We sell welding robots from a catalogue to small and medium fabrication shops. They ask for a floor-mounted six-axis MIG welding arm that comes with its wire feeder, spool holder and torch fitted.

1. Volume is 600 arms a year. It is a mid-priced product: cost matters, but not at the expense of downtime.
2. Reach is 1,472 mm from the base's axis to the wrist centre. Payload is 6 kg, its centre up to 150 mm ahead of the tool flange and 60 mm to one side.
3. The base turns through at least 300°, and the flange through at least 380°, to weld round a tube in one pass.
4. Between seams every axis reaches at least 140°/s, and the three wrist axes 260°/s. It repeats within ±0.1 mm.
5. It carries 15 kg of feeding equipment and a 20 kg spool (EN ISO 544, S 300), which is changed without tools.
6. The torch cable is 24 mm thick. It must not catch on fixtures, nor bend tighter than 80 mm radius.
7. Mass is at most 220 kg with feeder, torch and full spool.
8. It bolts to our floor plates: four M16 on a 300 mm square.
9. Torch mounts need a 55 mm h7 pilot and six M4 on a 62 mm circle with one 4 mm dowel.
10. Supply is single-phase 220 V, 2 kVA. The controller and the 350 A welding source stand apart.
11. It works at 0 to 45 °C among dust, spatter and splashes: IP65.
12. If power fails, the arm holds its pose. If control fails, the three large axes are stopped without damage to the main structure.
13. It keeps its position count while switched off. A user can renew whatever runs out without calibrating again.

**Design reasoning**

**What full stretch asks of the shoulder**

The hardest static case is the arm held out level. I allow 29 kg for the lower arm, 26 kg for the elbow with its drives and a light feeder, 10 kg for the forearm and 5 kg for the wrist and torch. These masses are estimates. About the shoulder axis (J2), 9.81 × (29 × 0.27 + 26 × 0.63 + 10 × 1.02 + 5 × 1.35 + 6 × 1.57) is about 500 N m. Feeding equipment of the full 15 kg adds about 55 N m.

The lengths follow from the reach. The shoulder lies 160 mm ahead of the base's axis, the lower arm is 570 mm long, and the wrist centre lies 712 mm ahead of the elbow axis and 210 mm above it: 160 + 570 + √(712² + 210²) = 1,472 mm.

**Where the torch cable runs**

A cable carried outside the forearm, turning back on itself at 80 mm radius, makes a loop 2 × 80 + 24 = 184 mm across, and it catches on fixtures. So the cable goes through the arm: a 40 mm bore at the forearm's roll axis (J4), an open fork, and a 39 mm bore in the wrist. The wrist's ears stand 44 mm apart, which leaves 10 mm on each side of the cable. The price is that no motor can sit on the J4 or J6 axis.

**Spool on the turret, feeder on the elbow**

The feeder must be near the torch to push wire well. The spool need not be. On the elbow, a 20 kg spool would add 20 × 9.81 × 0.57 = 112 N m to J2, and the sum of about 610 is more than its motor can hold. On the turret it loads only J1. A conduit takes the wire to the feeder, and a hand nut holds the spool.

**The three large axes**

J2 has a 1.8 kW motor on a 121:1 cycloidal reducer: 5.7 × 121 × 0.8 = 552 N m rated, with the reducer rated at 600. With a light feeder, that holds the arm without a spring balancer and its extra pivots.

J3 needs about 160 N m. A 1 kW motor at 81:1 gives 3.2 × 81 × 0.8 = 207 N m, and its reducer is rated at 245.

At J1 a motor on the axis would force the harness round the outside through 340° of turn. I put the motor 105 mm to the rear and drive a hollow reducer through 30 and 75 teeth, 81.4:1 in all. The harness rises through a 44 mm tube. Peak torque is 5.7 × 3 × 81.4 × 0.8, about 1,110 N m. Against roughly 70 kg m² at full stretch, that reaches 140°/s in about 0.15 s.

**Wrist motors at the back of the forearm**

Motors at the wrist would fill the cable's path and swing with the torch. The two 100 W motors therefore lie 393 and 340 mm behind the wrist centre and drive by belt.

- **J4:** a bent wrist puts 6 × 9.81 × √(0.262² + 0.06²) = 16 N m of payload on it. The strain wave reducer is rated at 76 N m. At its 216 N m peak the belt pulls 216 / (50 × 0.69 × 0.0382) = 164 N, of 180 allowed.
- **J5:** the payload's 16 N m and about 3 N m from the wrist compare with 0.32 × 100 × 0.69 = 22 N m.
- **J6:** 6 × 9.81 × 0.06 = 3.5 N m compares with 12. Two 3:1 belts lead to mitre gears, then a 14-tooth pinion turns a 74-tooth hollow gear.

J6's drive passes the J5 axis, so its motor must also turn nine times J5's angle to keep the flange still. The controller has to do that. An eccentric bush and shims set the J6 gears to 0.02 mm of backlash each. This is careful handwork, and it leaves about 3 arcmin, or 0.06 mm at the wire's tip.

**Castings at 600 a year**

Dies for links this large would be spread over too few arms, and welded links would need many fitted parts. Sand casting gives closed, curved links with cored rooms. It asks for 1.5° of draft on most faces and 2.5 mm of stock on machined ones.

The base is grey iron. The turret and lower arm are ductile iron, because the shoulder's stops press hardest on their sockets. The elbow, forearm and wrist are A356 aluminium, since their mass counts at a long lever. Shafts are turned, and brackets are laser-cut and bent. Gears are hobbed and case-hardened, and the J6 spur teeth are then ground.

**Stops that give before the castings**

Each stop on J1 to J3 is a replaceable steel bush in a bored socket, with a polyurethane buffer. In a crash the bush should bend before a casting breaks; at J1 it meets a lug cast in the turret.

At J1 the drive's peak pushes with 1,110 / 0.133 = 8.3 kN, about 45 mm up a 20 mm bush: 375 N m. By estimate the 42CrMo4 bush yields at 560. J2 has less in hand: 1,500 / 0.11 = 13.6 kN at 19.5 mm is 266 N m, against an estimated 290.

**Harness, sealing and memory**

Power and encoder plugs are of two sizes, so they can't be swapped. A 36 mm wrap-round sleeve loops from the turret to the elbow. O-rings and lip seals close the gear rooms, and gaskets close the belt rooms and the connector box.

The harness covers on the turret and elbow are left open to drain, because a split sleeve can't be sealed reliably. Welding current comes in through an insulated panel plug for 350 A, sealed to IP65 when coupled, so that the live lead ends in a shrouded socket. A lug would be bare until its lead's boot covered it.

Two lithium cells keep the encoders counting, each through its own fuse and diode, so one holds while the other is changed. They sit on a side hatch with a coiled lead.

**Building and servicing it**

1. The J1 reducer goes into the turret, and the turret onto the base, bolted from below.
2. The cable tube, J1 motor and J2 drive follow, then the lower arm.
3. The elbow comes as a unit with J3 and J4 built in.
4. The forearm is bolted on, and the cable sleeve is pushed in from behind.
5. Wrist, J5 reducer, J6 gears, wrist motors and belts follow. On J6 the intermediate shaft's seat is tensioned before the motor.
6. The forearm's side covers, connector box, spool holder, feeder and torch come last.

Belts are reached under the forearm's side covers and the elbow's rear plate. The J4 belt is endless and encircles the cables. Without a spare in place they would have to be drawn out before it is renewed, which costs downtime. So a spare lies round the cable sleeve from the start, held to the inside of the rear plate by four clips. Belt and clips take 10.3 of the 11.8 mm between the plate and the nearest pulley. How far the plate and sleeve can be drawn back along the cables to reach it is to be tested. Once the spare is used, the next one goes in when the cables are renewed. The clips' screws go right through the plate, so they must be put back with fresh threadlocker, or the belt room is open to splashes. Pins or keys of 5 mm set every axis to zero.

**Check against the brief**

- **Volume and price:** processes suit 600 a year; not costed.
- **Reach:** met, 1,472 mm.
- **Payload:** met for static torque at J3 to J6, on estimated masses; not shown at J2. With 15 kg on the feeder platform as well, J2 needs about 550 of its 552 N m at full stretch. That leaves no margin: unless the parts weigh less than estimated, J2 needs a stronger drive or a balancer. Then it is to be tested.
- **Turning range:** met by the axes, 340° and 440°; how long the cables bear the twist is to be tested.
- **Speed:** 140°/s is met within the motors' rated 3,000 rpm; J2 needs 140 / 6 × 121 = 2,820. At 260°/s, J6 needs 2,060 rpm, and 390 more while J5 turns: met. J4 and J5 need 4,330, so their maker must confirm speed and torque there, and this is to be tested.
- **Repeatability:** to be tested, once all six drives' play is added up.
- **Feeder load:** to be tested together with the full payload, because of the J2 limit above.
- **Spool:** met. 200 N at 163 mm twists the 6 × 92 mm bracket foot to about 30 MPa; S235 yields in shear at about 135. It is changed by hand.
- **Cable:** missed. It runs through the arm, but bows out of the open fork as the wrist bends, where a close fixture could touch it. A smooth guard over the fork must keep fixtures off; its shape has to be worked out, and it may cost some of J5's travel. I expect a free bend of about 90 mm radius at the ends of J5's travel; to be tested.
- **Mass:** not shown: by estimate 198 kg, or about 213 with the feeder and spool at their full 15 and 20 kg. That is only 3 % under 220, so the arm must be weighed, and its castings lightened if it is over.
- **Floor plate and torch mount:** met: 18 mm holes on a 300 mm square; pilot, threads and dowel as asked. With the arm over a corner of the foot, J2's peak puts about 1,500 / 0.42 = 3.6 kN on the far anchor; an M16 of class 8.8 bears about 90.
- **Supply:** to be tested. The motors' ratings add up to 5.2 kW, so the controller must limit their joint demand.
- **IP65:** missed for the arm as a whole, because of the draining harness covers. Slit grommets that seal round each line, also at the foot of the J1 tube, gaskets under the covers and plugged drains must close both harness rooms. Whether the crowded glands have room for such seals has to be checked. The sealed rooms are to be tested.
- **Temperature:** to be tested. The motors' torque at 45 °C must be known first, as J2 has none to spare.
- **Power failure:** every motor has a brake. J2's must hold 550 / 121 = 4.5 N m, which its data has to show; holding is to be tested.
- **Control failure:** the stops bear peak drive torque by calculation, J2's with only about 9 % in hand, which the arm's own weight can use up; crashes are to be tested. With that weight and no speed, a J2 bush bears at most (1,500 + 550) / 0.11 × 0.0195 = 363 N m: it may yield and need replacing, but by estimate it gives way only at 550. What a moving arm's energy adds at J1 to J3 has still to be worked out.
- **Position memory:** met, if the cells are changed one at a time.

The model below still lacks closed harness rooms and the fork guard. Both hold up its release, as does J2's missing margin.

design.py (build123d, millimetres) builds the pieces and their assembly, and ends with product, the parts list, where each made piece names the folder of its shop programs. Its other words: bodies: what moves as one, the first standing still; joins: how the copies of a body hold; joints: a tree, each at 0 in the pose drawn; couples: gears, screws, belts and cables; cables: drawn only; order: each copy with the way it comes from, and how far; show: about six seconds of the product at work; stands: false if it is held, hung or bolted down; mounted: what a wall, door or bench holds; yearly: how many are made in a year; spec: the ratings, loads, sizes and flows of such a product; drives: what moves each axis; tools: tool points with their payload; unit: two parts of one bought reducer or screw; tolerances: datums, sizes and fits that matter, by piece. Part 1 of 5:

FILE: design.py
"""Six-axis MIG welding arm: 1,472 mm reach, 6 kg payload, with wire feeder, spool and torch.

Each link has its own frame, on its joint, with X forward, Y to the robot's left and Z up when all joints are at zero.
"""

import math
from bisect import bisect
from collections import namedtuple
from functools import cache, partial
from itertools import accumulate

from build123d import *


# ---------------------------------------------------------------- axes
J2_AHEAD, J2_HIGH = 160, 455
ARM_LENGTH = 570
J4_HIGH, FOREARM_LENGTH = 210, 712
FLANGE_X = 112
POSE = {"J1": 0, "J2": -17.5, "J3": -6.5, "J4": 0, "J5": -84, "J6": 0}
RANGE = {"J1": (-170, 170), "J2": (-42, 155), "J3": (-80, 80), "J4": (-150, 150), "J5": (-130, 105), "J6": (-220, 220)}
SPEED = {"J1": 259.3, "J2": 160, "J3": 296.3, "J4": 294.1, "J5": 294.1, "J6": 426.7}

# Turns that point a piece's +z along a link's axes.
UP, DOWN, LEFT, RIGHT, AHEAD, BACK = Rot(0, 0, 0), Rot(180, 0, 0), Rot(-90, 0, 0), Rot(90, 0, 0), Rot(0, 90, 0), Rot(0, -90, 0)

# ---------------------------------------------------------------- shop standards
DRAFT = 1.5  # of sand castings, degrees
STOCK = 2.5  # on cast faces that are machined
LEAD_IN = 0.5
FIT = 0.02  # off a spigot or shaft that slides into an H7 bore
BACKLASH = 0.05  # of the module, off the teeth of hobbed gears
GASKET_SHEET, GASKET = 1, 0.8  # flat gaskets, as cut and as squeezed
FOAM_SHEET, FOAM, FOAM_WIDE, FOAM_STOP = 3, 2, 10, (4.3, 8)  # closed-cell EPDM gaskets, as cut and as squeezed down to the rings round their screws, by 0.4 N a mm
GAUGE = 5  # every axis is set to zero by a pin or key of this size, through two reamed holes (J1 to J3) or across two notches (J4 to J6)
PIN_D, PIN_LONG = 4, 12  # the dowels that locate the torch
PIN_ZONE = 0.02  # the tolerance of position on holes for a pair of dowels
Thread = namedtuple("Thread", "pitch clearance counterbore head key")
METRIC = {3: Thread(0.5, 3.4, 6, 5.5, 2.5), 4: Thread(0.7, 4.5, 8, 7, 3), 5: Thread(0.8, 5.5, 9.5, 8.5, 4), 6: Thread(1, 6.6, 11, 10, 5), 8: Thread(1.25, 9, 14, 13, 6), 10: Thread(1.5, 11, 17.5, 16, 8),
          12: Thread(1.75, 13.5, 20, 18, 10)}
Clinch = namedtuple("Clinch", "hole shank body high")
CLINCH, STANDOFF_HOLE = Clinch(5.4, 0.9, 7.9, 2), 4.2  # self-clinching M4 nuts and M3 standoffs
COUNTERSUNK = {3: (6.72, 1.86, 2), 4: (8.96, 2.48, 2.5)}  # ISO 10642: the head, its height and its key
Screws = namedtuple("Screws", "m length grip places")  # places: under the heads, +z outward; grip: from there to the tapped face


def circle_of(diameter, angles, z=0):
    return [Rot(0, 0, angle) * Pos(diameter / 2, 0, z) for angle in angles]


def evenly(count, start=0):
    return [start + 360 * k / count for k in range(count)]


def threes(spread):
    """Three groups of three, as on the posts of a cycloidal reducer's carrier."""
    return [middle + side * spread for middle in evenly(3, 90) for side in (-1, 0, 1)]


def moved(screws, place):
    return screws._replace(places=[place * p for p in screws.places])


def square(x, y, z=0):
    return [Pos(i * x, j * y, z) for i in (-1, 1) for j in (-1, 1)]


def oblong(x, y, long, wide, radius):
    """An outline is a list of circles (x, y, radius) that it wraps anticlockwise; a negative radius is a hollow."""
    return [(x + i * (long / 2 - radius), y + j * (wide / 2 - radius), radius) for i, j in ((-1, -1), (1, -1), (1, 1), (-1, 1))]


# ---------------------------------------------------------------- bought drives
Motor = namedtuple("Motor", "frame pilot pilot_high circle m screw flange shaft shaft_long key stator brake encoder watts torque grams")
MOTOR_130 = Motor(130, 110, 5, 145, 8, 22, 12, 22, 55, 6, 112, 36, 40, 1800, 5.7, 8600)
MOTOR_80 = Motor(80, 70, 3, 90, 6, 20, 8, 19, 35, 6, 84, 30, 24, 1000, 3.2, 3500)
MOTOR_60 = Motor(60, 50, 3, 70, 5, 12, 6, 14, 30, 5, 66, 32, 26, 400, 1.27, 1700)
MOTOR_40 = Motor(40, 30, 2.5, 46, 4, 8, 4, 8, 25, 0, 55, 30, 22, 100, 0.32, 750)
FLAT = 0.8  # depth of the flat on 8 and 10 mm shafts
KEY_HIGH = 2.5  # of a DIN 6885 key over its shaft

Cycloid = namedtuple("Cycloid", "outer pilot pilot_deep flange output high sleeve gear ratio rated grams case_screws output_screws")
J2_REDUCER = Cycloid(183, 150, 18, 20, 130, 46, 34, 22, 121, 600, 8900, Screws(8, 35, 20, circle_of(167, evenly(12, 15), 20)), Screws(10, 35, 19, circle_of(104, threes(22), 65)))
J3_REDUCER = Cycloid(133, 105, 16, 16, 92, 38, 30, 18, 81, 245, 3800, Screws(6, 30, 16, circle_of(120, evenly(12, 15), 16)), Screws(8, 30, 16, circle_of(72, threes(24), 54)))
INPUT_SHORT = 10  # the input gear ends this far below the output face

Bearing = namedtuple("Bearing", "bore outer wide")
BEARING_688, BEARING_6001, BEARING_6809, BEARING_6812 = Bearing(8, 16, 5), Bearing(12, 28, 8), Bearing(45, 58, 7), Bearing(60, 78, 10)
DOUBLE_ROW, CROSSED_ROLLER = Bearing(8, 22, 11), Bearing(60, 90, 13)
SEAT_DOUBLE_ROW = DOUBLE_ROW.outer - 0.01  # N7, for an outer ring that only one shoulder locates
SEAT_688 = BEARING_688.outer + 0.01  # H7: the outer rings slide in, and the shaft's shoulder and clip keep the pair on the seat's two shoulders
SEAT_6809, SEAT_6812, END_FLOAT = BEARING_6809.outer + 0.02, BEARING_6812.outer + 0.02, 1  # G7, and clear of the seat's floor: the reducers locate these shafts, and the outer rings float
NECK_6809, NECK_6809_DEEP = BEARING_6809.outer - 0.02, BEARING_6809.wide + 0.2  # N7, for the outer ring that turns with the forearm

# Belts and pulleys: 3 mm pitch, 9 wide. An HTD 3M belt may pull 100 N and a 3GT belt 180 N; at J6's peak torque its first belt pulls 53 N and its second 144 N
BELT_PITCH, BELT_WIDE, BELT_LINE, BELT_BACK, BELT_TOOTH = 3, 9, 0.38, 0.8, 1.1
GROOVE_WIDE, GROOVE_DEEP, PULLEY_FACE, PULLEY_RIM, PULLEY_HUB = 2.1, 1.3, 9.6, 1.2, 7.5
Belt = namedtuple("Belt", "small large teeth form", defaults=["HTD 3M"])
J4_BELT, J5_BELT, J6_FIRST_BELT, J6_SECOND_BELT = Belt(40, 80, 135, "3GT"), Belt(32, 40, 300), Belt(20, 60, 94), Belt(22, 66, 221, "3GT")


def pitch_radius(teeth):
    return teeth * BELT_PITCH / (2 * math.pi)


def centres(belt):
    """The distance at which a belt is taut."""
    r1, r2, span = pitch_radius(belt.small), pitch_radius(belt.large), belt.teeth * BELT_PITCH / 3
    for _ in range(8):
        lean = math.asin((r2 - r1) / span)
        span = (belt.teeth * BELT_PITCH - math.pi * (r1 + r2) - 2 * lean * (r2 - r1)) / (2 * math.cos(lean))
    return span


# ---------------------------------------------------------------- base and J1
FOOT_HALF, FOOT_WAIST, FOOT_HIGH, LUG_WIDE = 175, 164, 26, 72
ANCHOR_HALF, ANCHOR_HOLE, ANCHOR_SEAT = 150, 18, 34  # for M16 anchors
RELIEF_WIDE, RELIEF_DEEP = 104, 8
DRUM_R, DRUM_HIGH, DRUM_WALL = 160, 162, 12
DECK_LOW, DECK_HIGH, DECK_PAD = 68, 92, 180
NECK_X, NECK_HALF, NECK_ROOM = -185, 110, 88
DRAIN = 8.5  # drain holes, through which the iron castings are also screwed to the machine's table
BASE_DRAINS = circle_of(244, evenly(4, 45), DECK_HIGH - 4)
J1_CASE, J1_PILOT, J1_CARRIER, J1_SPIGOT, J1_INPUT, J1_INPUT_BORE, J1_INPUT_FLANGE = 222, 182, 168, 93, 66, 54, 96
J1_FLANGE_LOW, J1_SEAT, J1_TOP, J1_RATIO = 120, 145, 158, 32.54
J1_MODULE, J1_PINION_TEETH, J1_GEAR_TEETH, GEAR_LOW, GEAR_WIDE = 2, 30, 75, 176, 14
J1_MOTOR_X = -J1_MODULE * (J1_PINION_TEETH + J1_GEAR_TEETH) / 2
J1_BEARING_Z, J1_SEAL_Z, J1_SEAL = 196, 228, Bearing(50, 72, 8)
TUBE_BORE, TUBE_SPIGOT, TUBE_FLANGE, TUBE_FLANGE_THICK, TUBE_TOP = 44, 56, 84, 6, 244
TUBE_RING, TUBE_GROOVE = (50, 2), (50.9, 94, 96.7)  # O-ring in the reducer's bore: bore and cord; its groove: diameter, from, to
J1_CARRIER_SCREWS = Screws(10, 40, DECK_HIGH - DECK_LOW, [Pos(0, 0, DECK_LOW) * DOWN * p for p in circle_of(140, threes(22))])
J1_CASE_SCREWS = Screws(10, 40, J1_SEAT - J1_FLANGE_LOW, [Pos(0, 0, J1_FLANGE_LOW) * DOWN * p for p in circle_of(204, evenly(8, 22.5))])
J1_GEAR_SCREWS = Screws(5, 16, 8, circle_of(82, evenly(6), GEAR_LOW + 8))
GEAR_HOLES, GEAR_HOLE = circle_of(120, evenly(2), GEAR_LOW + GEAR_WIDE), 6.6  # for the fixture and the puller
TUBE_SCREWS = Screws(5, 16, TUBE_FLANGE_THICK, [Pos(0, 0, DECK_LOW - TUBE_FLANGE_THICK) * DOWN * p for p in circle_of(70, evenly(4, 45))])
# Hard stops: a steel bush in a polyurethane buffer, its thicker shank sunk in a bored socket. It bears its drive's peak torque without yielding;
# in a crash it bends above the shank, before its casting gives, and is replaced.
#   J1, 42CrMo4: asked 380 N m, yields at 560, bends at 1,060 (27 kN; 600 J in 33 degrees), with 270 MPa on the socket's edge
#   J2, 42CrMo4: asked 270 N m, yields at 290, bends at 550 (28 kN), with 350 MPa on the socket's edge
#   J3, C45: asked 95 N m, yields at 140, bends at 270 (21 kN), with 100 MPa on the block's pocket and 43 kN on its two screws
Bush = namedtuple("Bush", "d shank long sunk m screw grip")  # long, and grip to the screw's head, are above the socket's mouth
J1_BUSH, ARM_BUSH = Bush(20, 26, 54, 40, 8, 90, 39), Bush(16, 20, 30, 32, 6, 60, 20)
BUFFER_D, BUFFER_STRETCH = 28, 0.5
J1_STOP_R, J1_STOP_Z, J1_DOG_WIDE = 133, 104, 14  # they meet at 171 degrees; the bush is inspected through the drains of the turret's deck
J1_STOP, J1_STOP_SEAT = Pos(-J1_STOP_R, 0, J1_STOP_Z), 36
J1_PILLAR = [(-150, -44, 6), (-101, -30, 6), (0, 0, -98), (-101, 30, 6), (-150, 44, 6)]
J1_STOP_BOSS, J1_STOP_FLOOR = 48, 12  # under the deck: the boss round the socket, and the floor that its screw goes through
# Fresh grease goes in at the drum, under the J1 reducer, rises through it and leaves at the top of the pinion room; the drum's plug also drains it
J1_PORT_R, J1_PORT_D, J1_PORT_TURN, J1_INLET_Z, PORT_RING, PORT_RING_DEEP = 66, 8, Rot(0, 0, -30), 79, (12, 2), 1.5
J1_PORT = J1_PORT_TURN * Pos(J1_PORT_R, 0, DECK_HIGH)
J1_INLET, J1_INLET_DEEP, J1_INLET_RIB = J1_PORT_TURN * Pos(DRUM_R, 0, J1_INLET_Z) * AHEAD, DRUM_R - J1_PORT_R, 20
J1_ZERO, ZERO_DEEP = Pos(0, -153, DRUM_HIGH), 12
J1_MARK = Pos(NECK_X + 6, 0, DRUM_HIGH) * Rot(0, 0, -90)
NECK_DRAFT = 1.1
NECK_SCREWS = {side: Screws(4, 8, 0, [Pos(-124, side * (NECK_HALF + 2), -STOCK) * Rot(side * NECK_DRAFT, 0, 0) * Pos(0, 0, z) * way for z in (38, 85, 132)])
               for side, way in ((1, LEFT), (-1, RIGHT))}  # for the user's cable clips

BOX_BACK, BOX_HALF, BOX_LOW, BOX_HIGH, BOX_SHEET, PANEL_THICK = -292, 130, 4, 160, 2, 4
FRAME_WIDE, FRAME_THICK = 14, 4  # welded on: the unbroken land of the panel's gasket
BOX_MID = (BOX_LOW + BOX_HIGH) / 2
BOX_SCREWS = Screws(6, 12, BOX_SHEET, [Pos(NECK_X - BOX_SHEET, y, z) * BACK for y in (-99, 99) for z in (36, 128)])
PANEL = Pos(BOX_BACK - FOAM, 0, BOX_MID) * BACK * Rot(0, 0, -90)  # seen from behind: x to the robot's right, y up
PANEL_SIZE, BOX_FRAME = (2 * BOX_HALF, BOX_HIGH - BOX_LOW), Pos(0, 0, -FOAM - FRAME_THICK)
PANEL_SCREWS = Screws(4, 10, PANEL_THICK + FOAM, square(BOX_HALF - 10, (BOX_HIGH - BOX_LOW) / 2 - 8.5, PANEL_THICK))
# The cells and their board come out on a plate that covers the box's left side, so that no line is disturbed to change one
HATCH = Pos((NECK_X - 2 * BOX_SHEET + BOX_BACK + FRAME_THICK) / 2, BOX_HALF + FOAM, BOX_MID) * LEFT
HATCH_SIZE, HATCH_THICK, HATCH_WINDOW = (96, 148), 3, oblong(0, 0, 76, 114, 3)
HATCH_SCREWS = Screws(4, 10, HATCH_THICK + FOAM, square(38, 66, HATCH_THICK))
Plug = namedtuple("Plug", "at long window screws")  # bulkhead housings of two sizes, so that their hoods can't be swapped
POWER_PLUG = Plug((58, -30), 112, (86, 34), Screws(4, 8, 4, square(51.5, 16, 4)))  # size 16B
ENCODER_PLUG = Plug((58, 32), 92, (66, 34), Screws(4, 8, 4, square(41.5, 16, 4)))  # size 10B
PLUGS, PLUG_WIDE = {"Multipole socket": POWER_PLUG, "Encoder socket": ENCODER_PLUG}, 44
SOCKET_AT, SOCKET_HOLE, SOCKET_SCREWS = (-88, 38), 28, Screws(3, 6, 3, square(15, 15, 3))
FITTING_AT, FITTING_THREAD = [(-44, 46), (-44, 18), (-44, -10)], 10  # shielding gas, air and a spare; M10 x 1
TERMINAL_AT, TERMINAL_HOLE, TERMINAL_SCREWS = (-88, -30), 20, Screws(4, 12, 8, [Pos(0, y, 8) for y in (-19, 19)])
LUG_THICK = 1.7
EARTH_SCREW = Screws(6, 16, BOX_SHEET + LUG_THICK, [Pos(NECK_X - BOX_SHEET - LUG_THICK, -99, BOX_MID) * BACK])  # on bare metal
ENTRY_Z, ENTRY_SIZE = 49, (160, 54, 10)  # the window from the box into the base
ENTRIES = {"power": (14, -62), "encoders": (11, -42), "welding": (16, 44), "gas": (6, 24), "feeder": (6, 64)}  # diameter, and place in the window
CELL_D, CELL_LONG, CLAMP_SHEET, CLAMP_WIDE, CLAMP_TAB = 18.5, 50, 1.5, 42, 12
PAD_THICK, PAD_GAP = 5, 3.5  # foam round the cells, as cut and as squeezed
BOARD_SIZE, BOARD_THICK, BOARD_HOLES, BOARD_HOLE, SPACER_HIGH = (70, 44), 1.6, (31, 18), 3.2, 7
CELL_PLUGS, BACKUP_PLUG = [(-26, 8), (-26, -8)], (24, 0)  # JST XH

# ---------------------------------------------------------------- turret and J2
RIM_R, RIM_LOW, RIM_HIGH, SPIGOT_R, DOME_HIGH, DECK_Z = 163, 165, 190, 116, 226, 240
GEAR_ROOM, PINION_ROOM, PINION_FLOOR = 164, 70, 172
SHOULDER_R, SHOULDER_LEFT, SHOULDER_RIGHT, CUP_D, J2_MOTOR_Y = 103, 62, -30, 180, 8
PEDESTAL = [  # height; rear and front; right and left side; fullness; parting
    (184, -20, 158, -104, 104, 2.3, 0), (214, 12, 156, -84, 90, 2.8, 0), (236, 40, 160, -62, 74, 3.8, 0), (266, 54, 170, -44, 64, 5, 0),
    (312, 63, 191, -32, 60.5, 6, 0), (370, 69, 225, -26.5, 59.5, 7, 0), (424, 72, 252, -25.5, 59, 7, 0)]
SIDE_WALL_TURN = -12
SIDE_WALL = [(198, -96, 110, 36, 150, 2.3, 80), (216, -84, 122, 48, 128, 2.7, 80), (234, -70, 130, 58, 104, 3.4, 78), (262, -63, 138, 62, 92, 4, 76), (356, -58, 160, 62, 85, 4, 74)]
TURRET_WALL, SKIRT_ROOM = 9, 147
DECK = [(-166, -132, 14), (106, -129, 18), (108, -87, 16), (65, -46, -24), (26, 26, 14), (-22, 60, -14), (-50, 60, 10), (-168, 58, 14), (-176, 0, 8)]  # it meets the pedestal ahead of the lip seal's seat
DECK_CUT = -0.5  # the machined face, from the deck's outline
HOOD = [(-158, -130, 12), (104, -127, 16), (106, -88, 14), (62, -46, -27), (21, 25, 13), (-20, 24, 14), (-46, -58, -12), (-158, -82, 12)]
HOOD_HIGH, HOOD_WALL, HOOD_EDGE = 76, 4.5, 10
HOOD_SCREWS = Screws(5, 25, 14, [Pos(x, y, DECK_Z + 14) for x, y in ((-160, -80), (-52, -133), (109, -132), (110, -84))])
GLAND_X, GLAND_Z, GLAND_Y, GLAND_WALL = -118, DECK_Z + 27, -146, 14
CONDUIT_D, CONDUIT_BORE = 36, 33  # of the wrap-round sleeve; the twelve lines in it fill 51 %
GLAND_SIZE, GLAND_HOLE = (62, 50, 5), CONDUIT_D + 1
GLAND_SCREWS = Screws(4, 12, GLAND_SIZE[2], square(25, 16, GLAND_SIZE[2]))
TURRET_GLAND = Pos(GLAND_X, GLAND_Y, GLAND_Z) * RIGHT
HOOD_OUTLET, OUTLET_HOLE = Pos(-2, 38.4, DECK_Z + 40) * RIGHT * Rot(0, 180, 0), 28  # for the leads of the J1 and J2 motors
HOOD_LEADS = [(8, -5, 5), (6, 5, 5), (8, -5, -5), (6, 5, -5)]  # J1 power and encoder, J2 power and encoder: diameter, and X and Z in the grommet
RIM_PAD_Y, RIM_PAD_Z, RIM_PAD = 168, 178, (70, 26)
RIM_PADS = {side: Pos(0, side * RIM_PAD_Y, RIM_PAD_Z) * way for side, way in ((1, LEFT), (-1, RIGHT))}
LIFT_HOLES, LIFT_THREAD = {side: [pad * Pos(x, 0, 0) for x in (-16, 16)] for side, pad in RIM_PADS.items()}, (12, 23)  # for the transport brackets
DECK_DRAINS, DRAIN_MOUTH = [Pos(x, y, DECK_Z) for x, y in ((-84, -102), (0, -126), (78, -106))], (16, 8)  # under the cover
J1_MOTOR = Pos(J1_MOTOR_X, 0, DECK_Z) * DOWN * Rot(0, 0, 180)
J2_SEAT = Pos(J2_AHEAD, SHOULDER_RIGHT, J2_HIGH) * RIGHT
J2_MOTOR = Pos(J2_AHEAD, J2_MOTOR_Y, J2_HIGH) * RIGHT
J2_STOP_R, J2_STOP_PAST, STOP_PAD, STOP_LUG_Y = 110, 16, 42, 20
J2_STOPS = [J2_SEAT * p for p in circle_of(2 * J2_STOP_R, (90 - RANGE["J2"][0] + J2_STOP_PAST, 90 - RANGE["J2"][1] - J2_STOP_PAST))]
J2_LUG = [(70, 0, 43), (J2_STOP_R, 0, 17)]  # of the rear stop, from the J2 axis outward: it is 66 wide where it leaves the shoulder
J2_LUG_TURN = Pos(J2_AHEAD, 0, J2_HIGH) * Rot(0, RANGE["J2"][0] - J2_STOP_PAST - 90, 0)
MARK_LUG_Z, J2_ZERO_AT = J2_HIGH + SHOULDER_R + 4, (24, 96)
MARK_LUG = oblong(J2_AHEAD + 8, MARK_LUG_Z - 10, 56, 20 + 2 * STOCK, 4)
J2_MARK, J2_ZERO = Pos(J2_AHEAD, SHOULDER_RIGHT + 6, MARK_LUG_Z) * Rot(0, 0, 180), J2_SEAT * Pos(*J2_ZERO_AT)
J2_PLUG, J2_PLUG_DEEP = Pos(J2_AHEAD, -5, MARK_LUG_Z), SHOULDER_R - 39
PLUG_THREAD, PLUG_DEEP, PLUG_HEAD, TAPER_PLUG = 10, 12, 14, 8  # M10 x 1 grease plugs
J1_OUTLET, J1_OUTLET_DEEP = Pos(DECK[-1][0] - DECK[-1][2], 0, DECK_Z - 18) * BACK, 46  # behind the motor: air and old grease leave here, from the pinion room

# ---------------------------------------------------------------- spool holder
SPOOL_X, SPOOL_Z, SPOOL_D, SPOOL_WIDE, SPOOL_BORE, SPOOL_BARREL, COIL_D = -34, 430, 288, 102, 52, 180, 262
BRACKET_Y, BRACKET_THICK, BRACKET_LOW, BRACKET_HIGH = 100, 6, 256, 348
BRACKET_FRONT, BRACKET_WEB, BRACKET_BACK, BRACKET_PAD = 0, -48, -104, oblong(-19, -302, 44, 98, 10)
SPOOL_ARM_Y, SPOOL_ARM_THICK, TAB_Z, TAB_BEND, TAB_X, TAB_END = 191, 8, 601, 10, (-184, -96), 318
GUARD_D, GUARD_DEEP, GUARD_LIP, GUARD_THICK, GUARD_WALL, GUARD_DRAFT, GUARD_SHEET = 326, 120, 22, 2.9, 2.7, 3, 5
SPOOL = Pos(SPOOL_X, SPOOL_ARM_Y + SPOOL_ARM_THICK, SPOOL_Z) * LEFT
SPOOL_OFF = 16  # from the arm's face to the spool's
BRACKET_SCREWS = Screws(8, 20, BRACKET_THICK, [Pos(-18, BRACKET_Y + BRACKET_THICK, z) * LEFT for z in (287, 311, 335)])
SPOOL_ARM_SCREWS = Screws(6, 12, BRACKET_THICK, [Pos(-84, SPOOL_ARM_Y - BRACKET_THICK, z) * RIGHT for z in (272, 302, 332)])
SPINDLE_FOOT, SPINDLE_SCREWS = 76, Screws(6, 16, SPOOL_ARM_THICK, [DOWN * p for p in circle_of(60, evenly(3, 90), SPOOL_ARM_THICK)])
GUARD_SCREWS = Screws(4, 10, GUARD_THICK, circle_of(92, evenly(3, 90), GUARD_THICK))
GUARD_WAYS, GUARD_WAY = [Pos(p.position.X, p.position.Y, GUARD_THICK) for p in moved(BRACKET_SCREWS, SPOOL.inverse()).places], 14  # for the driver of the bracket's screws
WIRE_INLET, INLET_HOLE = Pos(-164, 264, TAB_Z + SPOOL_ARM_THICK), 16
INLET_SCREWS = Screws(6, 12, 4, [Pos(0, y, 4) for y in (-34, 34)])

# ---------------------------------------------------------------- lower arm
ARM_FACE, ARM_RECESS, ARM_PARTING, ARM_WALL = 73, 3, 108, 8  # distances to the robot's right
ARM_ROWS = [  # along the arm; rear and front; inner and outer side; fullness; parting
    (-93, -93, 93, 78, 140, 6, ARM_PARTING), (12, -92, 92, 78, 142, 6, ARM_PARTING), (70, -81, 81, 78, 150, 5.5, ARM_PARTING),
    (140, -69, 69, 79, 162, 5, ARM_PARTING), (240, -62, 62, 84, 168, 4.5, ARM_PARTING), (340, -59, 59, 85, 166, 4.5, ARM_PARTING),
    (430, -59, 59, 82, 156, 5, ARM_PARTING), (510, -64, 64, 78, 140, 5.5, ARM_PARTING), (562, -68, 68, 78, 132, 6, ARM_PARTING), (638, -68, 68, 78, 130, 6, ARM_PARTING)]
LOW_POCKET = [(0, 0, 72), (30, 92, 16), (-30, 92, 16)]
HIGH_POCKET = [(-20, 448, 14), (20, 448, 14), (0, ARM_LENGTH, 51)]
POCKET_FLOOR, FAN_ROOT = 98, 23  # the recesses of the screws reach in to this radius
POCKET_RIBS = [[(side * 22, 436, 3), (side * 5, ARM_LENGTH - 54, 3)] for side in (-1, 1)]
J2_ON_ARM = Pos(0, SHOULDER_RIGHT, 0) * RIGHT
J2_DOG = Pos(0, -ARM_FACE, J2_STOP_R) * LEFT
J3_STOP_R, J3_STOP_PAST, J3_BLOCK_ANGLE = 84, 18.5, -6
J3_STOP_ANGLES = [J3_BLOCK_ANGLE + side * (RANGE["J3"][1] + J3_STOP_PAST) for side in (1, -1)]
J3_STOPS = [Pos(0, -ARM_FACE, ARM_LENGTH) * RIGHT * p * DOWN for p in circle_of(2 * J3_STOP_R, J3_STOP_ANGLES)]
STOP_BOSS_R, STOP_BOSS_Y, J3_ZERO_AT = 19, 122, (-34, 68)  # the metal round and behind a stop's socket
J3_STOP_PADS = [(p.position.X, p.position.Z, STOP_BOSS_R) for p in J3_STOPS]
LOW_PAD, HIGH_PAD = [(0, 0, 76), (0, J2_STOP_R, STOP_BOSS_R)], [(0, ARM_LENGTH, 56), J3_STOP_PADS[1]]
STOP_LUG = [(0, ARM_LENGTH + 36, 30), J3_STOP_PADS[0], (J3_ZERO_AT[0], ARM_LENGTH + J3_ZERO_AT[1], 9)]
ARM_ZEROS = [(Pos(x, -ARM_FACE, z + high) * LEFT, far - ARM_FACE) for (x, z), high, far in ((J2_ZERO_AT, 0, POCKET_FLOOR + 3), (J3_ZERO_AT, ARM_LENGTH, STOP_BOSS_Y))]
ARM_HOLES, ARM_HOLE = [Pos(0, -y, z) * RIGHT for y, z in ((163, 135), (159, 418))], (6, 14)  # tapped, for the user's own clips
ARM_PLUGS = [Pos(0, -POCKET_FLOOR - 3, z) * RIGHT for z in (0, ARM_LENGTH)]
ARM_RING, ARM_RING_DEEP = (36, 2), 1.5  # O-rings on the reducers' outputs, inside their screws
ARM_RING_SEATS = [Pos(0, -ARM_FACE - ARM_RECESS, z) * LEFT for z in (0, ARM_LENGTH)]
PLUG_WALL = POCKET_FLOOR + 3 - ARM_FACE - ARM_RECESS - ARM_RING_DEEP
ARM_DRAINS = [Pos(x, -POCKET_FLOOR, z) * RIGHT for x, z in ((-38, 97), (38, 97), (28, ARM_LENGTH - 65))]
CLIP_Y, CLIP_X, CLIP_OFF, CLIP_THICK = -170, 0, 28, 1.5
CLIP_SCREWS = Screws(6, 12, 2 * CLIP_THICK, [Pos(CLIP_X, CLIP_Y - 2 * CLIP_THICK, z) * RIGHT for z in (200, 370)])

# ---------------------------------------------------------------- elbow, J3 and J4
ELBOW_R, ELBOW_LEFT, ELBOW_RIGHT, ELBOW_CUP, J3_MOTOR_Y, PLATFORM_Z, PLATFORM_END = 76, 48, -38, 132, 4, 80, 28
ELBOW_SIDE = [(0, 0, ELBOW_R), (166, 72, 14), (212, 82, -20), (218, 128, 14), (218, 200, 14), (98, 200, 14), (56, 104, -26), (12, 73, 10), (-108, 73, 10), (-109, 58, 10), (-160, -30, -85)]
GUSSET_RECESS, GUSSET_DEEP = [(-105, 67, 4), (-104, 56, 4), (-77, 27, 4), (0, 0, -ELBOW_R), (-46, 67, 4)], 10  # in both sides of the gusset under the platform
BARREL_R, BARREL_FRONT, HOUSING_R, HOUSING_BACK, HOUSING_FRONT, BELT_FLOOR = 79, 235, 72, 58, 97, 92
J4_MOTOR_Y = centres(J4_BELT)
LOBE_END, LOBE_HALF, LOBE_WALL = 149, 39, 5
HOUSING = [(0, 0, HOUSING_R), (LOBE_END - 10, 10 - LOBE_HALF, 10), (LOBE_END - 10, LOBE_HALF - 10, 10)]  # about the J4 axis: Y, Z
BELT_ROOM = [(0, 0, 59), (98, -72, -40), (LOBE_END - LOBE_WALL - 9, -23, 9), (LOBE_END - LOBE_WALL - 9, 23, 9), (98, 72, -40)]
J4_MOTOR_PAD = BARREL_R  # the pad is flat from here outward
J4_MOTOR_WINDOW = [(J4_MOTOR_Y + side, 0, MOTOR_60.pilot / 2 + 0.1) for side in (-1, 1)]
J4_AXIS = Pos(0, 0, J4_HIGH)
J4_SEAT_X, J4_FLANGE, J4_FLANGE_THICK, J4_BODY, J4_DEEP, J4_OUTPUT, J4_HIGH_OUT, J4_RATIO = 215, 147, 11, 115, 32, 100, 25, 50
J4_BORE, J4_SHAFT, J4_INPUT, J4_INPUT_DEEP, J4_SEAT_DEEP = 46, 54, 82, 40, 41
J4_SEAT = J4_AXIS * Pos(J4_SEAT_X, 0, 0) * AHEAD
J4_CASE_SCREWS = Screws(5, 20, J4_FLANGE_THICK, circle_of(132, evenly(12, 15), J4_FLANGE_THICK))
WASHER = (12, 1.6)  # captive on the M6 screws that bear on the forearm
J4_OUTPUT_CIRCLE, J4_WALL = 76, 13.5
J4_OUTPUT_SCREWS = Screws(6, 25, J4_WALL + WASHER[1], circle_of(J4_OUTPUT_CIRCLE, [middle + side * 15 for middle in evenly(4, 180) for side in (-1, 1)], J4_HIGH_OUT + J4_WALL + WASHER[1]))
J4_UPPER_SCREWS, J4_LOWER_SCREWS = (J4_OUTPUT_SCREWS._replace(places=places) for places in (J4_OUTPUT_SCREWS.places[:2], J4_OUTPUT_SCREWS.places[2:]))
J4_DOWEL, DOWEL_D, DOWEL_LONG = circle_of(J4_OUTPUT_CIRCLE, [45], J4_HIGH_OUT)[0], 6, 16
J4_ZERO, J4_ZERO_DEEP, NECK_ZERO_DEEP = Pos(-BARREL_R + 4.5, 0, 0) * Rot(0, 0, 180), 8, 14  # on top, about the J4 axis
J4_INPUT_SCREWS = Screws(4, 10, 5, [Pos(0, 0, -J4_INPUT_DEEP - 5) * DOWN * p for p in circle_of(74, evenly(6))])
J4_BEARING_X, J4_SHAFT_END, J4_BELT_X = 94, 80, 75
ELBOW_FIXING, FIXING_MOUTH = [J4_AXIS * Pos(BELT_FLOOR, 0, 0) * BACK * p for p in circle_of(98, evenly(3))], (14, 7)  # it is screwed to its fixture through these
J4_PULLEY_SCREWS = Screws(3, 12, 6.5, circle_of(53, evenly(6), 6.5))  # from the shaft's end, rearward
J4_MOTOR_X = HOUSING_FRONT + GASKET
J4_MOTOR = J4_AXIS * Pos(J4_MOTOR_X, J4_MOTOR_Y, 0) * BACK
J4_PLATE, J4_PLATE_SIZE, J4_PLATE_THICK, J4_PLATE_HOLE, TENSION = J4_MOTOR * Pos(0, 0, J4_MOTOR_X - BELT_FLOOR), 61, 8, 43, 2
J4_PLATE_SCREWS = Screws(5, 20, MOTOR_60.flange + J4_MOTOR_X - BELT_FLOOR, [DOWN * p for p in circle_of(MOTOR_60.circle, evenly(4, 45), MOTOR_60.flange)])
J4_WALL_HOLES = [J4_PLATE * p for p in circle_of(MOTOR_60.circle, evenly(4, 45))]  # wide enough for the motor to slide
JACK = J4_AXIS * Pos(BELT_FLOOR - J4_PLATE_THICK / 2, LOBE_END - 1, 0) * LEFT
JACK_SCREW = Screws(4, 16, LOBE_END + 3 - J4_MOTOR_Y - J4_PLATE_SIZE / 2, [JACK * Pos(0, 0, 4)])
REAR_PLATE, REAR_PLATE_THICK = J4_AXIS * Pos(HOUSING_BACK - GASKET, 0, 0) * BACK * Rot(0, 0, 90), 5  # x to the robot's left
REAR_PLATE_SCREWS = Screws(4, 12, REAR_PLATE_THICK + GASKET, circle_of(131, (76, 145, -145, -76), REAR_PLATE_THICK) + [Pos(124, y, REAR_PLATE_THICK) for y in (-37.4, 37.4)])
REAR_PINS = circle_of(131, (110, -110), -GASKET)  # two dowels centre the plate on the J4 axis
# The steel sleeve is piloted in the rear plate, and carried at its front by a 6809 in the forearm's neck, beside the seal that runs on it
SLEEVE_D, SLEEVE_BORE, SLEEVE_FLANGE, SLEEVE_FLANGE_THICK, SLEEVE_LONG = 44, 40, 68, 4, 201
SLEEVE_PILOT, SLEEVE_JOURNAL = BEARING_6809.bore, 13.5
SLEEVE_SEAT, J4_SEAL, J4_SEAL_GAP = REAR_PLATE_THICK + GASKET, Bearing(SLEEVE_PILOT, 55, 4), 0.5
SLEEVE_SCREWS = Screws(4, 10, SLEEVE_FLANGE_THICK + GASKET, circle_of(57, evenly(4, 45), SLEEVE_SEAT + SLEEVE_FLANGE_THICK))
SIDE_BOX = [(142, 104, 16), (196, 104, 16), (217, 200, 14), (206, 226, 12), (122, 226, 12), (114, 198, 12)]
SIDE_BOX_Y, SIDE_COVER_HIGH, SIDE_COVER_RIM = -90, 30, 9
SIDE_COVER_SCREWS = Screws(4, 16, 7, [Pos(x, SIDE_BOX_Y - 7, z) * RIGHT for x, z in ((138, 99), (200, 99), (222, 200), (111, 198))])
SIDE_GLAND = Pos(169, SIDE_BOX_Y - SIDE_COVER_HIGH, 128) * RIGHT
ELBOW_GLAND = SIDE_GLAND * Rot(0, 0, 90)
SIDE_CROWN = [(SIDE_GLAND.position.X + x, SIDE_GLAND.position.Z + z, 5) for x, z in ((-11, -21), (11, -21), (23, 0), (11, 25), (-11, 25), (-23, 0))]
WIRING_ROOM = [(152, 110, 12), (186, 110, 12), (192, 126, 10), (146, 126, 10)]
COLUMN_ROOM = [(88, 8, 10), (166, 82, 10), (166, 112, 10), (101, 112, 10), (56, 104, -34), (66, 56, 10)]
BOX_ROOM = [(152, 118, 10), (186, 118, 10), (203, 196, 8), (197, 214, 7), (131, 214, 7), (129, 196, 8)]
ELBOW_GROMMET, GROMMET_HOLE = Pos(140, ELBOW_LEFT - 2, 108) * LEFT, 40
ELBOW_LEADS = [(7, -7, -6), (5, 6, -7), (6, -6, 6), (5, 7, 6)]  # J3 power and encoder, J4 power and encoder: diameter, and X and Z in the grommet
J3_INLET, J3_INLET_DEEP = Pos(0, -12, 0.5 - ELBOW_R) * DOWN, 50  # for grease
TOP_PAD_X, TOP_PAD, TOP_PAD_Z, EYE_THREAD = 158, 40, 300, (12, 24)  # for a DIN 580 M12 eye: shank 20.5, 340 kg
J3_SEAT = Pos(0, ELBOW_RIGHT, 0) * RIGHT
J3_MOTOR = Pos(0, J3_MOTOR_Y, 0) * RIGHT * Rot(0, 0, -90)
J3_ON_ARM = Pos(0, 0, ARM_LENGTH) * J3_SEAT
BLOCK_SIZE, BLOCK_CORNER, BLOCK_SUNK = (36, 22, 26), 4.5, 6  # it stands in a pocket, and is low, so that it meets only the far half of a bush
J3_BLOCK = J3_SEAT * Rot(0, 0, J3_BLOCK_ANGLE) * Pos(88, 0, -BLOCK_SUNK)
BLOCK, BLOCK_POCKET = oblong(0, 0, *BLOCK_SIZE[:2], BLOCK_CORNER), oblong(0, 0, BLOCK_SIZE[0] + 0.4, BLOCK_SIZE[1] + 0.05, BLOCK_CORNER)
J3_PAD = [(0, 0, 70), (J3_BLOCK.position.X + 4, J3_BLOCK.position.Z, 23)]
BLOCK_SCREWS = Screws(8, 35, 17, [Pos(x, 0, 17) for x in (-8.5, 8.5)])
J3_ZERO = J3_SEAT * Pos(*J3_ZERO_AT)

# ---------------------------------------------------------------- wire feeder
TRAY_X, TRAY_HALF, TRAY_Y, TRAY_THICK, TRAY_HIGH = (-202, 14), 50, 11, 5, 24
TRAY_SCREWS = Screws(6, 16, TRAY_THICK, [Pos(x, TRAY_Y + y, PLATFORM_Z + TRAY_THICK) for x in (-24, 3) for y in (-24, 24)])
TRAY_BLIND, TRAY_THROUGH, PLATFORM_WALL = TRAY_SCREWS._replace(places=TRAY_SCREWS.places[:3]), TRAY_SCREWS._replace(places=TRAY_SCREWS.places[3:]), 15
FEEDER, WIRE_HIGH = Pos(-112, 0, PLATFORM_Z + TRAY_THICK), 110
FEEDER_SCREWS = Screws(5, 12, 7, [Pos(0, TRAY_Y, 0) * p for p in square(74, 34, 7)])
TIP_GROOVE, TIP_GROOVE_DEEP = oblong((FEEDER * FEEDER_SCREWS.places[-1]).position.X, TRAY_Y, 10, 112, 4), 1.5  # across the platform, under the tips of the feeder's front screws
ROLL_X, ROLL_Z, LEVER_X = 32, 78, 56

# ---------------------------------------------------------------- forearm, about the wrist centre
NOSE_R, CHEEK_Y, COVER_HIGH, COVER_WALL, COVER_EDGE, RIM_WALL = 53, 82, 16, 4, 10.5, 6
FOREARM_SIDE = [(-422, -45, 14), (-372, 37, 90), (-185, -420, -402), (0, 0, NOSE_R), (-400, -2216, 2300), (-428, 73, 12), (-431, 30, 14)]
COVER_HOLES = [(22, -41), (22, 41), (-99, 57), (-233, 71), (-369, 77.5), (-438, 33), (-430, -38), (-361, -45.5), (-230, -14), (-97, -21)]
COVER_Y, COVER_BOSS = CHEEK_Y + GASKET, 15
COVER_SCREWS = {side: Screws(5, 16, 7 + GASKET, [Pos(x, side * (COVER_Y + 7), z) * way for x, z in COVER_HOLES]) for side, way in ((1, LEFT), (-1, RIGHT))}
J4_ON_FOREARM = Pos(J4_SEAT_X - FOREARM_LENGTH, 0, 0) * AHEAD
NECK_BACK, NECK_R, NECK_WALL_X = -475, 77, -457
NECK_SHOULDER = Pos(NECK_BACK + ARM_RECESS + NECK_6809_DEEP, 0, 0) * AHEAD  # the sleeve's bearing lies behind it, and its seal ahead
NECK_BORE, NECK_CHAMBER, BULKHEAD = 52, 92, (-437, -432)  # the chamber of the J4 screws is open to the tunnel; the bulkhead shuts the motor bay off
NECK_SEAT, NECK_SEAT_D, NECK_SEAT_WIDE = Pos(NECK_BACK + ARM_RECESS + J4_WALL, 0, 0) * AHEAD, 90, 4  # back-faced, for the screws' washers
BAY_ENTRY, BAY_ENTRY_SIZE, BAY_LEADS = Pos(BULKHEAD[1], 0, 37) * AHEAD * Rot(0, 0, 90), (40, 16, 7.5), (4.5, 13.5, -4.5, -13.5)
WRIST_LEAD = 4.5
TUNNEL_HALF, FORK_HALF, WEB, FORK_STEP, SLOT_END, TUNNEL_ROOF, FORK_EDGE = 44, 68, 5, (-150, -108), -238, 20.5, 6
DRIVER_HOLES = [Pos(SLOT_END + 1, (J4_ON_FOREARM * p).position.Y, (J4_ON_FOREARM * p).position.Z) * AHEAD for p in J4_UPPER_SCREWS.places]  # plugged
DRIVER_WALL = 9
WEB_HOLES = {side: [Pos(x, side * (half + WEB), z) * way for x, half, z in ((-390, TUNNEL_HALF, -20), (-185, TUNNEL_HALF, 24), (-75, FORK_HALF, 9))]
             for side, way in ((1, LEFT), (-1, RIGHT))}  # it is screwed to its fixture through these, and then they are plugged
FORK_SEAT, FORK_BEARING_Y = 77, 70
WRIST_MOTOR_Z, IDLER_Z = 48, 40
J5_MOTOR_X = -math.sqrt(centres(J5_BELT) ** 2 - WRIST_MOTOR_Z ** 2)
IDLER_X = -math.sqrt(centres(J6_SECOND_BELT) ** 2 - IDLER_Z ** 2)
J6_MOTOR_X = IDLER_X - math.sqrt(centres(J6_FIRST_BELT) ** 2 - (WRIST_MOTOR_Z - IDLER_Z) ** 2)
LEFT_PAD_Y, RIGHT_PAD_Y, INNER_BELT_Y, OUTER_BELT_Y = 51, -63, 65, 85
MOTOR_WINDOW = [(-411, 31, 5), (-323, 31, 5), (-323, 67, 5), (-414, 67, 5)]
PLUG_WINDOWS = {1: oblong(-418, 55, 24, 26, 5), -1: oblong(-303, 47, 54, 34, 5)}  # under the left cover to the J5 motor's plugs, under the right to J6's
J5_PLATE = Pos(J5_MOTOR_X, RIGHT_PAD_Y, WRIST_MOTOR_Z) * RIGHT * Rot(0, 0, 180)
J5_MOTOR = J5_PLATE * Rot(0, 0, 180)
J6_PLATE = Pos(J6_MOTOR_X, LEFT_PAD_Y, WRIST_MOTOR_Z) * LEFT
J6_MOTOR = J6_PLATE * Rot(0, 0, 180)  # its sockets face the free front of the bay
PLATE_THICK, WRIST_TENSION = 4, 3
MOTOR_PLATE = [(-17, -16, 6), (17, -16, 6), (30, 10, 7), (16, 33, 7), (-16, 33, 7)]
MOTOR_PLATE_SCREWS = Screws(4, 12, PLATE_THICK, [Pos(x, y, PLATE_THICK) for x, y in ((29, 10), (14, 33), (-14, 33))])
IDLER = Pos(IDLER_X, LEFT_PAD_Y, IDLER_Z) * LEFT
SEAT_THICK, SEAT_BOSS, SEAT_DEEP, SEAT_BORE, SEAT_HOLE = 5, 22, 20, 14, 27
SEAT_PLATE = [(0, 0, 17), (35, -4, 8), (21, 29, 8), (-21, 29, 8)]
SEAT_SCREWS = Screws(4, 12, SEAT_THICK, [Pos(x, y, SEAT_THICK) for x, y in ((35, -4), (21, 29), (-21, 29))])
BOSS_R, BOSS_Y = 47, -40
J5_SEAT = Pos(0, -64, 0) * LEFT  # the reducer's flange lies behind this face, its output ahead
J5_FLANGE, J5_FLANGE_THICK, J5_BODY, J5_OUTPUT, J5_HIGH_OUT, J5_SHAFT, J5_RATIO = 80, 6, 62, 48, 30, 10, 80
J5_CASE_SCREWS = Screws(3, 12, J5_FLANGE_THICK, [DOWN * p for p in circle_of(71, evenly(8, 22.5), J5_FLANGE_THICK)])
J5_OUTPUT_SCREWS = Screws(3, 16, 9, circle_of(40, evenly(16), J5_HIGH_OUT + 9))
MARK, MARK_SIZE, MARK_FLAT = Pos(NOSE_R - 1, -73, 0) * AHEAD, (34, 12, 3), -62
MARK_SCREWS = Screws(3, 8, MARK_SIZE[2], [Pos(x, 0, MARK_SIZE[2]) for x in (-9, 9)])

# ---------------------------------------------------------------- wrist and J6
RING_BACK, RING_PARTING, RING_FRONT, RING_R = 55, 63, 79, 56
RING = [(0, 0, RING_R), (52, -17, 14), (52, 17, 14)]  # Y, Z
EAR_GAP, RIGHT_EAR, RIGHT_EAR_R, LEFT_EAR, LEFT_EAR_R = 22, -38, 44, 65, 33
TRUNNION = Pos(0, LEFT_EAR, 0) * LEFT
EAR_BORE, TRUNNION_PRESS, TRUNNION_DEEP, TRUNNION_COLLAR = 47, 0.05, 8, 50
TRUNNION_LOCK, LOCK_DEEP, LOCK_LONG = Pos(-EAR_BORE / 2, LEFT_EAR - TRUNNION_DEEP / 2, 0) * BACK, 1.5, 10  # an M4 set screw in a dimple
RAM_CIRCLE, RAM_HOLE, PULLER_THREAD = 33, 9, (5, 10)  # three pins press on the trunnion through its pulley, and three M5 studs pull it
J6_MODULE, J6_PINION_TEETH, J6_GEAR_TEETH, J6_GEAR_X, J6_GEAR_WIDE, J6_GEAR_ROOM = 1, 14, 74, 66, 9, 80
# The J6 spur gears are ground on their flanks after hardening; the eccentric bush sets them and shims the mitre pair, to 0.02 of backlash each.
# That is 3 arcmin at the flange and 0.06 at the wire's tip
J6_SHIFT, J6_BACKLASH, SHIM = 0.3, 0.01, (8, 14, 0.2)
PINION_Y = J6_MODULE * (J6_PINION_TEETH + J6_GEAR_TEETH) / 2
MITRE_MODULE, MITRE_TEETH, MITRE_TOE, MITRE_BACK, MITRE_HUB = 1.25, 18, 8, 21, 15  # toe and back from the apex
MITRE_PRESS = 0.02  # each mitre gear is pressed onto a ground journal, where it holds 15 N m against the 4.5 asked, and its flat has no play
PINION_BEARINGS_X, MITRE_ROOM, CIRCLIP_THICK, CIRCLIP_GROOVE = (26, 47), 16, 1.2, 33.7
ECCENTRIC_D, ECCENTRIC_OFF, ECCENTRIC_FLAT, ECCENTRIC_FLAT_X = 32, 0.5, 14.5, (35, 46)
ROCKER_LONG, ROCKER_WALL = 16, 21  # two M4 set screws rock the bush on its flat, which moves the pinion by up to 0.08, and lock it

ROCKERS = [Pos(sum(ECCENTRIC_FLAT_X) / 2, PINION_Y + y, ECCENTRIC_FLAT) for y in (-5, 5)]
MESH_COVER, MESH_COVER_SIZE, MESH_HOLE = Pos(RING_FRONT - 12, LEFT_EAR, 0) * LEFT, (22, 34, 2), 10  # laid in sealant; the old grease leaves under it
MESH_SEAT = oblong(1, 0, MESH_COVER_SIZE[0] + 6, MESH_COVER_SIZE[1] + 4, 4)
MESH_SCREWS = Screws(3, 6, MESH_COVER_SIZE[2], square(6.5, 12.5, MESH_COVER_SIZE[2]))
J5_ZERO, J5_ZERO_DEEP = Pos(RING_BACK + 4, -RING_R, 0) * RIGHT * Rot(0, 0, 180), 9
J6_ZERO, J6_ZERO_DEEP = Rot(0, 0, 195), 6
ROLLER_X, BEARING_HOUSING_FRONT, HOUSING_EDGE, J6_SEAL = 77, 104, 2, Bearing(70, 80, 5)
BEARING_HOUSING_BACK = RING_FRONT + 0.2  # it stands clear of the wrist, so that its screws clamp the outer ring (13 +0/-0.1 wide); flange sealant fills the gap
SCALLOP, SCALLOP_LONG = 9, 16  # round the heads of those screws
FLANGE_PILOT, FLANGE_PILOT_HIGH, FLANGE_BORE, TOOL_THREAD = 55, 3, 45, 10
J6_AXIS = AHEAD * Rot(0, 0, 90)  # x to the robot's left, y up
J6_INLET = Pos(J6_GEAR_X + 4, 0.3 - RING_R, 0) * RIGHT  # for grease
SLEEVE_RING, SLEEVE_GROOVE = (42, 1.5), (42.4, ROLLER_X + 1, ROLLER_X + 3.2)  # O-ring in the flange's bore, and its groove
WRIST_RING, WRIST_GROOVE = (41, 1), (41.5, RING_BACK + 4, RING_BACK + 5.4)  # O-ring that seals the sleeve in the wrist's bore, where acetal shrinks loose in the cold
HOUSING_SCREWS = Screws(4, 25, 16, circle_of(100, evenly(6, 30), RING_FRONT + 16))
J6_GEAR_SCREWS = Screws(3, 14, 5.5, [Pos(0, 0, J6_GEAR_X + 3.5) * DOWN * p for p in circle_of(52.5, evenly(6, 30))])
TOOL_SCREWS = Screws(4, 20, 12, circle_of(62, evenly(6), FLANGE_X + 12))
TOOL_PIN = circle_of(62, [90], FLANGE_X)[0]

# ---------------------------------------------------------------- torch
ADAPTER_D, ADAPTER_LONG, ADAPTER_BORE, ADAPTER_FLAT = 84, 22, 38, 38
STRAP_THICK, STRAP_WIDE, CLAMP_X, CLAMP_LONG, CLAMP_BORE, CLAMP_HALF, CLAMP_GAP, CLAMP_EAR = 8, 38, 168, 32, 40, 30, 1, 12
STRAP_SCREWS = Screws(6, 16, STRAP_THICK, [Pos(x, -ADAPTER_FLAT - STRAP_THICK, FLANGE_X + 14) * RIGHT for x in (-6, 6)])
ADAPTER_PINS = [Pos(x, -ADAPTER_FLAT, FLANGE_X + 7) * RIGHT for x in (-13.5, 13.5)]
SADDLE_SCREWS = Screws(5, 16, STRAP_THICK, [Pos(x, -ADAPTER_FLAT - STRAP_THICK, CLAMP_X + CLAMP_LONG / 2) * RIGHT for x in (-16, 16)])
SADDLE_PINS = [Pos(side * 8, -ADAPTER_FLAT, CLAMP_X + CLAMP_LONG / 2 + side * 10) * RIGHT for side in (-1, 1)]
TORCH_KEY, KEY_PROUD = Pos(0, -CLAMP_BORE / 2, CLAMP_X + CLAMP_LONG / 2) * LEFT, 4  # a dowel in the saddle sets the torch's roll and length
CLAMP_SCREWS = Screws(4, 20, CLAMP_EAR + CLAMP_GAP / 2, [Pos(x, CLAMP_EAR, CLAMP_X + z) * LEFT for x in (-25.5, 25.5) for z in (7, 25)])
NUT_X, NECK_START, NECK_STRAIGHT, NECK_BEND_R, NECK_BEND, NECK_D = 296, 321, 16, 100, 30, 21
HOLDER_AT, NOZZLE_AT, NOZZLE_END = 12, 46, 112  # along the bent end
TORCH_CABLE = 24


# ================================================================ sketches and features
def tangents(circles, inset=0):
    """For each circle of an outline: its centre, its radius, and the angles at which the outline meets and leaves it."""
    circles = [(x, y, r - inset) for x, y, r in circles]
    normals = []
    for (x0, y0, r0), (x1, y1, r1) in zip(circles, circles[1:] + circles[:1]):
        normals.append(math.atan2(y1 - y0, x1 - x0) - math.acos((r0 - r1) / math.hypot(x1 - x0, y1 - y0)))
    return [(x, y, r, a, a + (b - a) % math.tau - math.tau * (r < 0)) for (x, y, r), a, b in zip(circles, normals[-1:] + normals, normals)]


def outline(circles, inset=0):
    """The face inside an outline of arcs and their common tangents."""
    arcs = [[Vector(x + r * math.cos(t), y + r * math.sin(t)) for t in (a, (a + b) / 2, b)] for x, y, r, a, b in tangents(circles, inset)]
    edges = []
    for arc, following in zip(arcs, arcs[1:] + arcs[:1]):
        edges += [Edge.make_three_point_arc(*arc), Edge.make_line(arc[2], following[0])]
    return Face(Wire(edges))


def prism(face, high, place=UP):
    return place * Solid.extrude(face, (0, 0, high))


def drafted(circles, high, place=UP, inset=0, edge=0, draft=DRAFT):
    """An outline raised along z (or sunk, if high is negative) with draft, its far edge rounded."""
    far = Pos(0, 0, high) * outline(circles, inset + abs(high) * math.tan(math.radians(draft)))
    solid = Solid.make_loft([outline(circles, inset).outer_wire(), far.outer_wire()], ruled=True)
    if edge:
        solid = solid.fillet(edge, solid.faces().sort_by(Axis.Z)[-1 if high > 0 else 0].edges())
    return place * solid


def slab(circles, right, left, inset=0, edge=0):
    """A side outline (X, Z) with draft both ways from the parting at Y = 0."""
    return drafted(circles, -right, RIGHT, inset, edge) + drafted(circles, -left, RIGHT, inset, edge)


def boss(diameter, high, place=UP, draft=DRAFT):
    return place * Solid.make_cone(diameter / 2, diameter / 2 - high * math.tan(math.radians(draft)), high)


def barrel(radius, right, left, edge, place):
    """A drum along Y with draft both ways from the parting at Y = 0, its ends rounded."""
    halves = [boss(2 * radius, long, way) for long, way in ((-right, RIGHT), (left, LEFT))]
    drum = halves[0] + halves[1]
    return place * drum.fillet(edge, [e for e in drum.edges().filter_by(GeomType.CIRCLE) if abs(e.center().Y) > 1])


def rod(diameter, low, high, place=UP):
    return place * Solid.make_cylinder(diameter / 2, high - low, Plane.XY.offset(low))


def block(x0, x1, y0, y1, z0, z1):
    return Solid.make_box(x1 - x0, y1 - y0, z1 - z0, Plane.XY.shift_origin((x0, y0, 0)).offset(z0))


def revolved(profile, place=UP):
    """A profile of (diameter, z) turned about z. A third number chamfers that corner."""
    points = []
    for before, (d, z, *size), after in zip(profile[-1:] + profile, profile, profile[1:] + profile[:1]):
        here = Vector(d / 2, 0, z)
        points += [here + (Vector(p[0] / 2, 0, p[1]) - here).normalized() * size[0] for p in (before, after)] if size else [here]
    return place * Solid.revolve(Face(Wire.make_polygon(points)), 360, Axis.Z)


def cut(*tools):
    add(list(tools), mode=Mode.SUBTRACT)


def bore(place, diameter, depth, lead_in=LEAD_IN):
    """A seat sunk from a face, with its lead-in."""
    cut(revolved([(0, 0), (0, -depth), (diameter, -depth), (diameter, -lead_in), (diameter + 2 * lead_in, 0)], place))


def spot(places, diameter, above=2 * STOCK):
    """Spot faces: all that stands above each place is taken off."""
    cut(*(rod(diameter, 0, above, p) for p in places))


def drill(places, diameter, depth):
    cut(*(rod(diameter, -depth, 0, p) for p in places))


def clearance(screws, sunk=0, depth=None):
    """Clearance holes, counterbored from `sunk` above the heads' seats."""
    drill(screws.places, METRIC[screws.m].clearance, depth or screws.grip)
    if sunk:
        spot(screws.places, METRIC[screws.m].counterbore, sunk)


def tap(places, m, depth, pitch=None):
    """Blind threads, with the tapping drill's run-out under them."""
    pitch = pitch or METRIC[m].pitch
    floor = depth + 2 * pitch
    cut(*(revolved([(0, 0), (0, -floor - 0.3 * (m - pitch)), (m - pitch, -floor), (m - pitch, -depth), (m, -depth), (m, 0)], p) for p in places))


def mouths(screws):
    return [p * Pos(0, 0, -screws.grip) for p in screws.places]


def thread_depth(screws):
    return screws.length - screws.grip + 2 * METRIC[screws.m].pitch


def tapped(screws, through=0):
    """The threads that a set of screws goes into: blind, or through a wall of that thickness."""
    if through:
        drill(mouths(screws), screws.m, through)
    else:
        tap(mouths(screws), screws.m, thread_depth(screws))


def grease_way(place, depth):
    """A drilled way, tapped at its mouth for a plug."""
    d = PLUG_THREAD - 1
    cut(revolved([(0, 0), (0, -depth - 0.3 * d), (d, -depth), (d, 0)], place))
    drill([place * Pos(0, 0, 1)], PLUG_THREAD, PLUG_DEEP + 1)


def sunk_holes(places, mouth, deep, through):
    """Holes for a fixture's screws, whose heads lie below the face that is milled."""
    cut(*(revolved([(0, 0), (0, -deep - 0.3 * mouth), (mouth, -deep), (mouth, 0)], p) for p in places))
    drill(places, DRAIN, through)


def slots(screws, travel, angle=0):
    """Clearance slots, along which a plate is slid to tension its belt."""
    d = METRIC[screws.m].clearance
    cut(*(prism(outline([(-travel / 2, 0, d / 2), (travel / 2, 0, d / 2)]), -screws.grip, p * Rot(0, 0, angle)) for p in screws.places))


def open_slot(wide, long):
    """The face of a slot with a round end on the origin, open toward +x."""
    return outline([(0, 0, wide / 2), (long, 0, wide / 2)])


def notch(place, depth, long=8):
    """A notch for the zeroing key, sunk from a place and open toward its x."""
    cut(prism(open_slot(GAUGE, long), -depth, place))


def pin_holes(places):
    drill(places, PIN_D, PIN_LONG / 2 + 1)
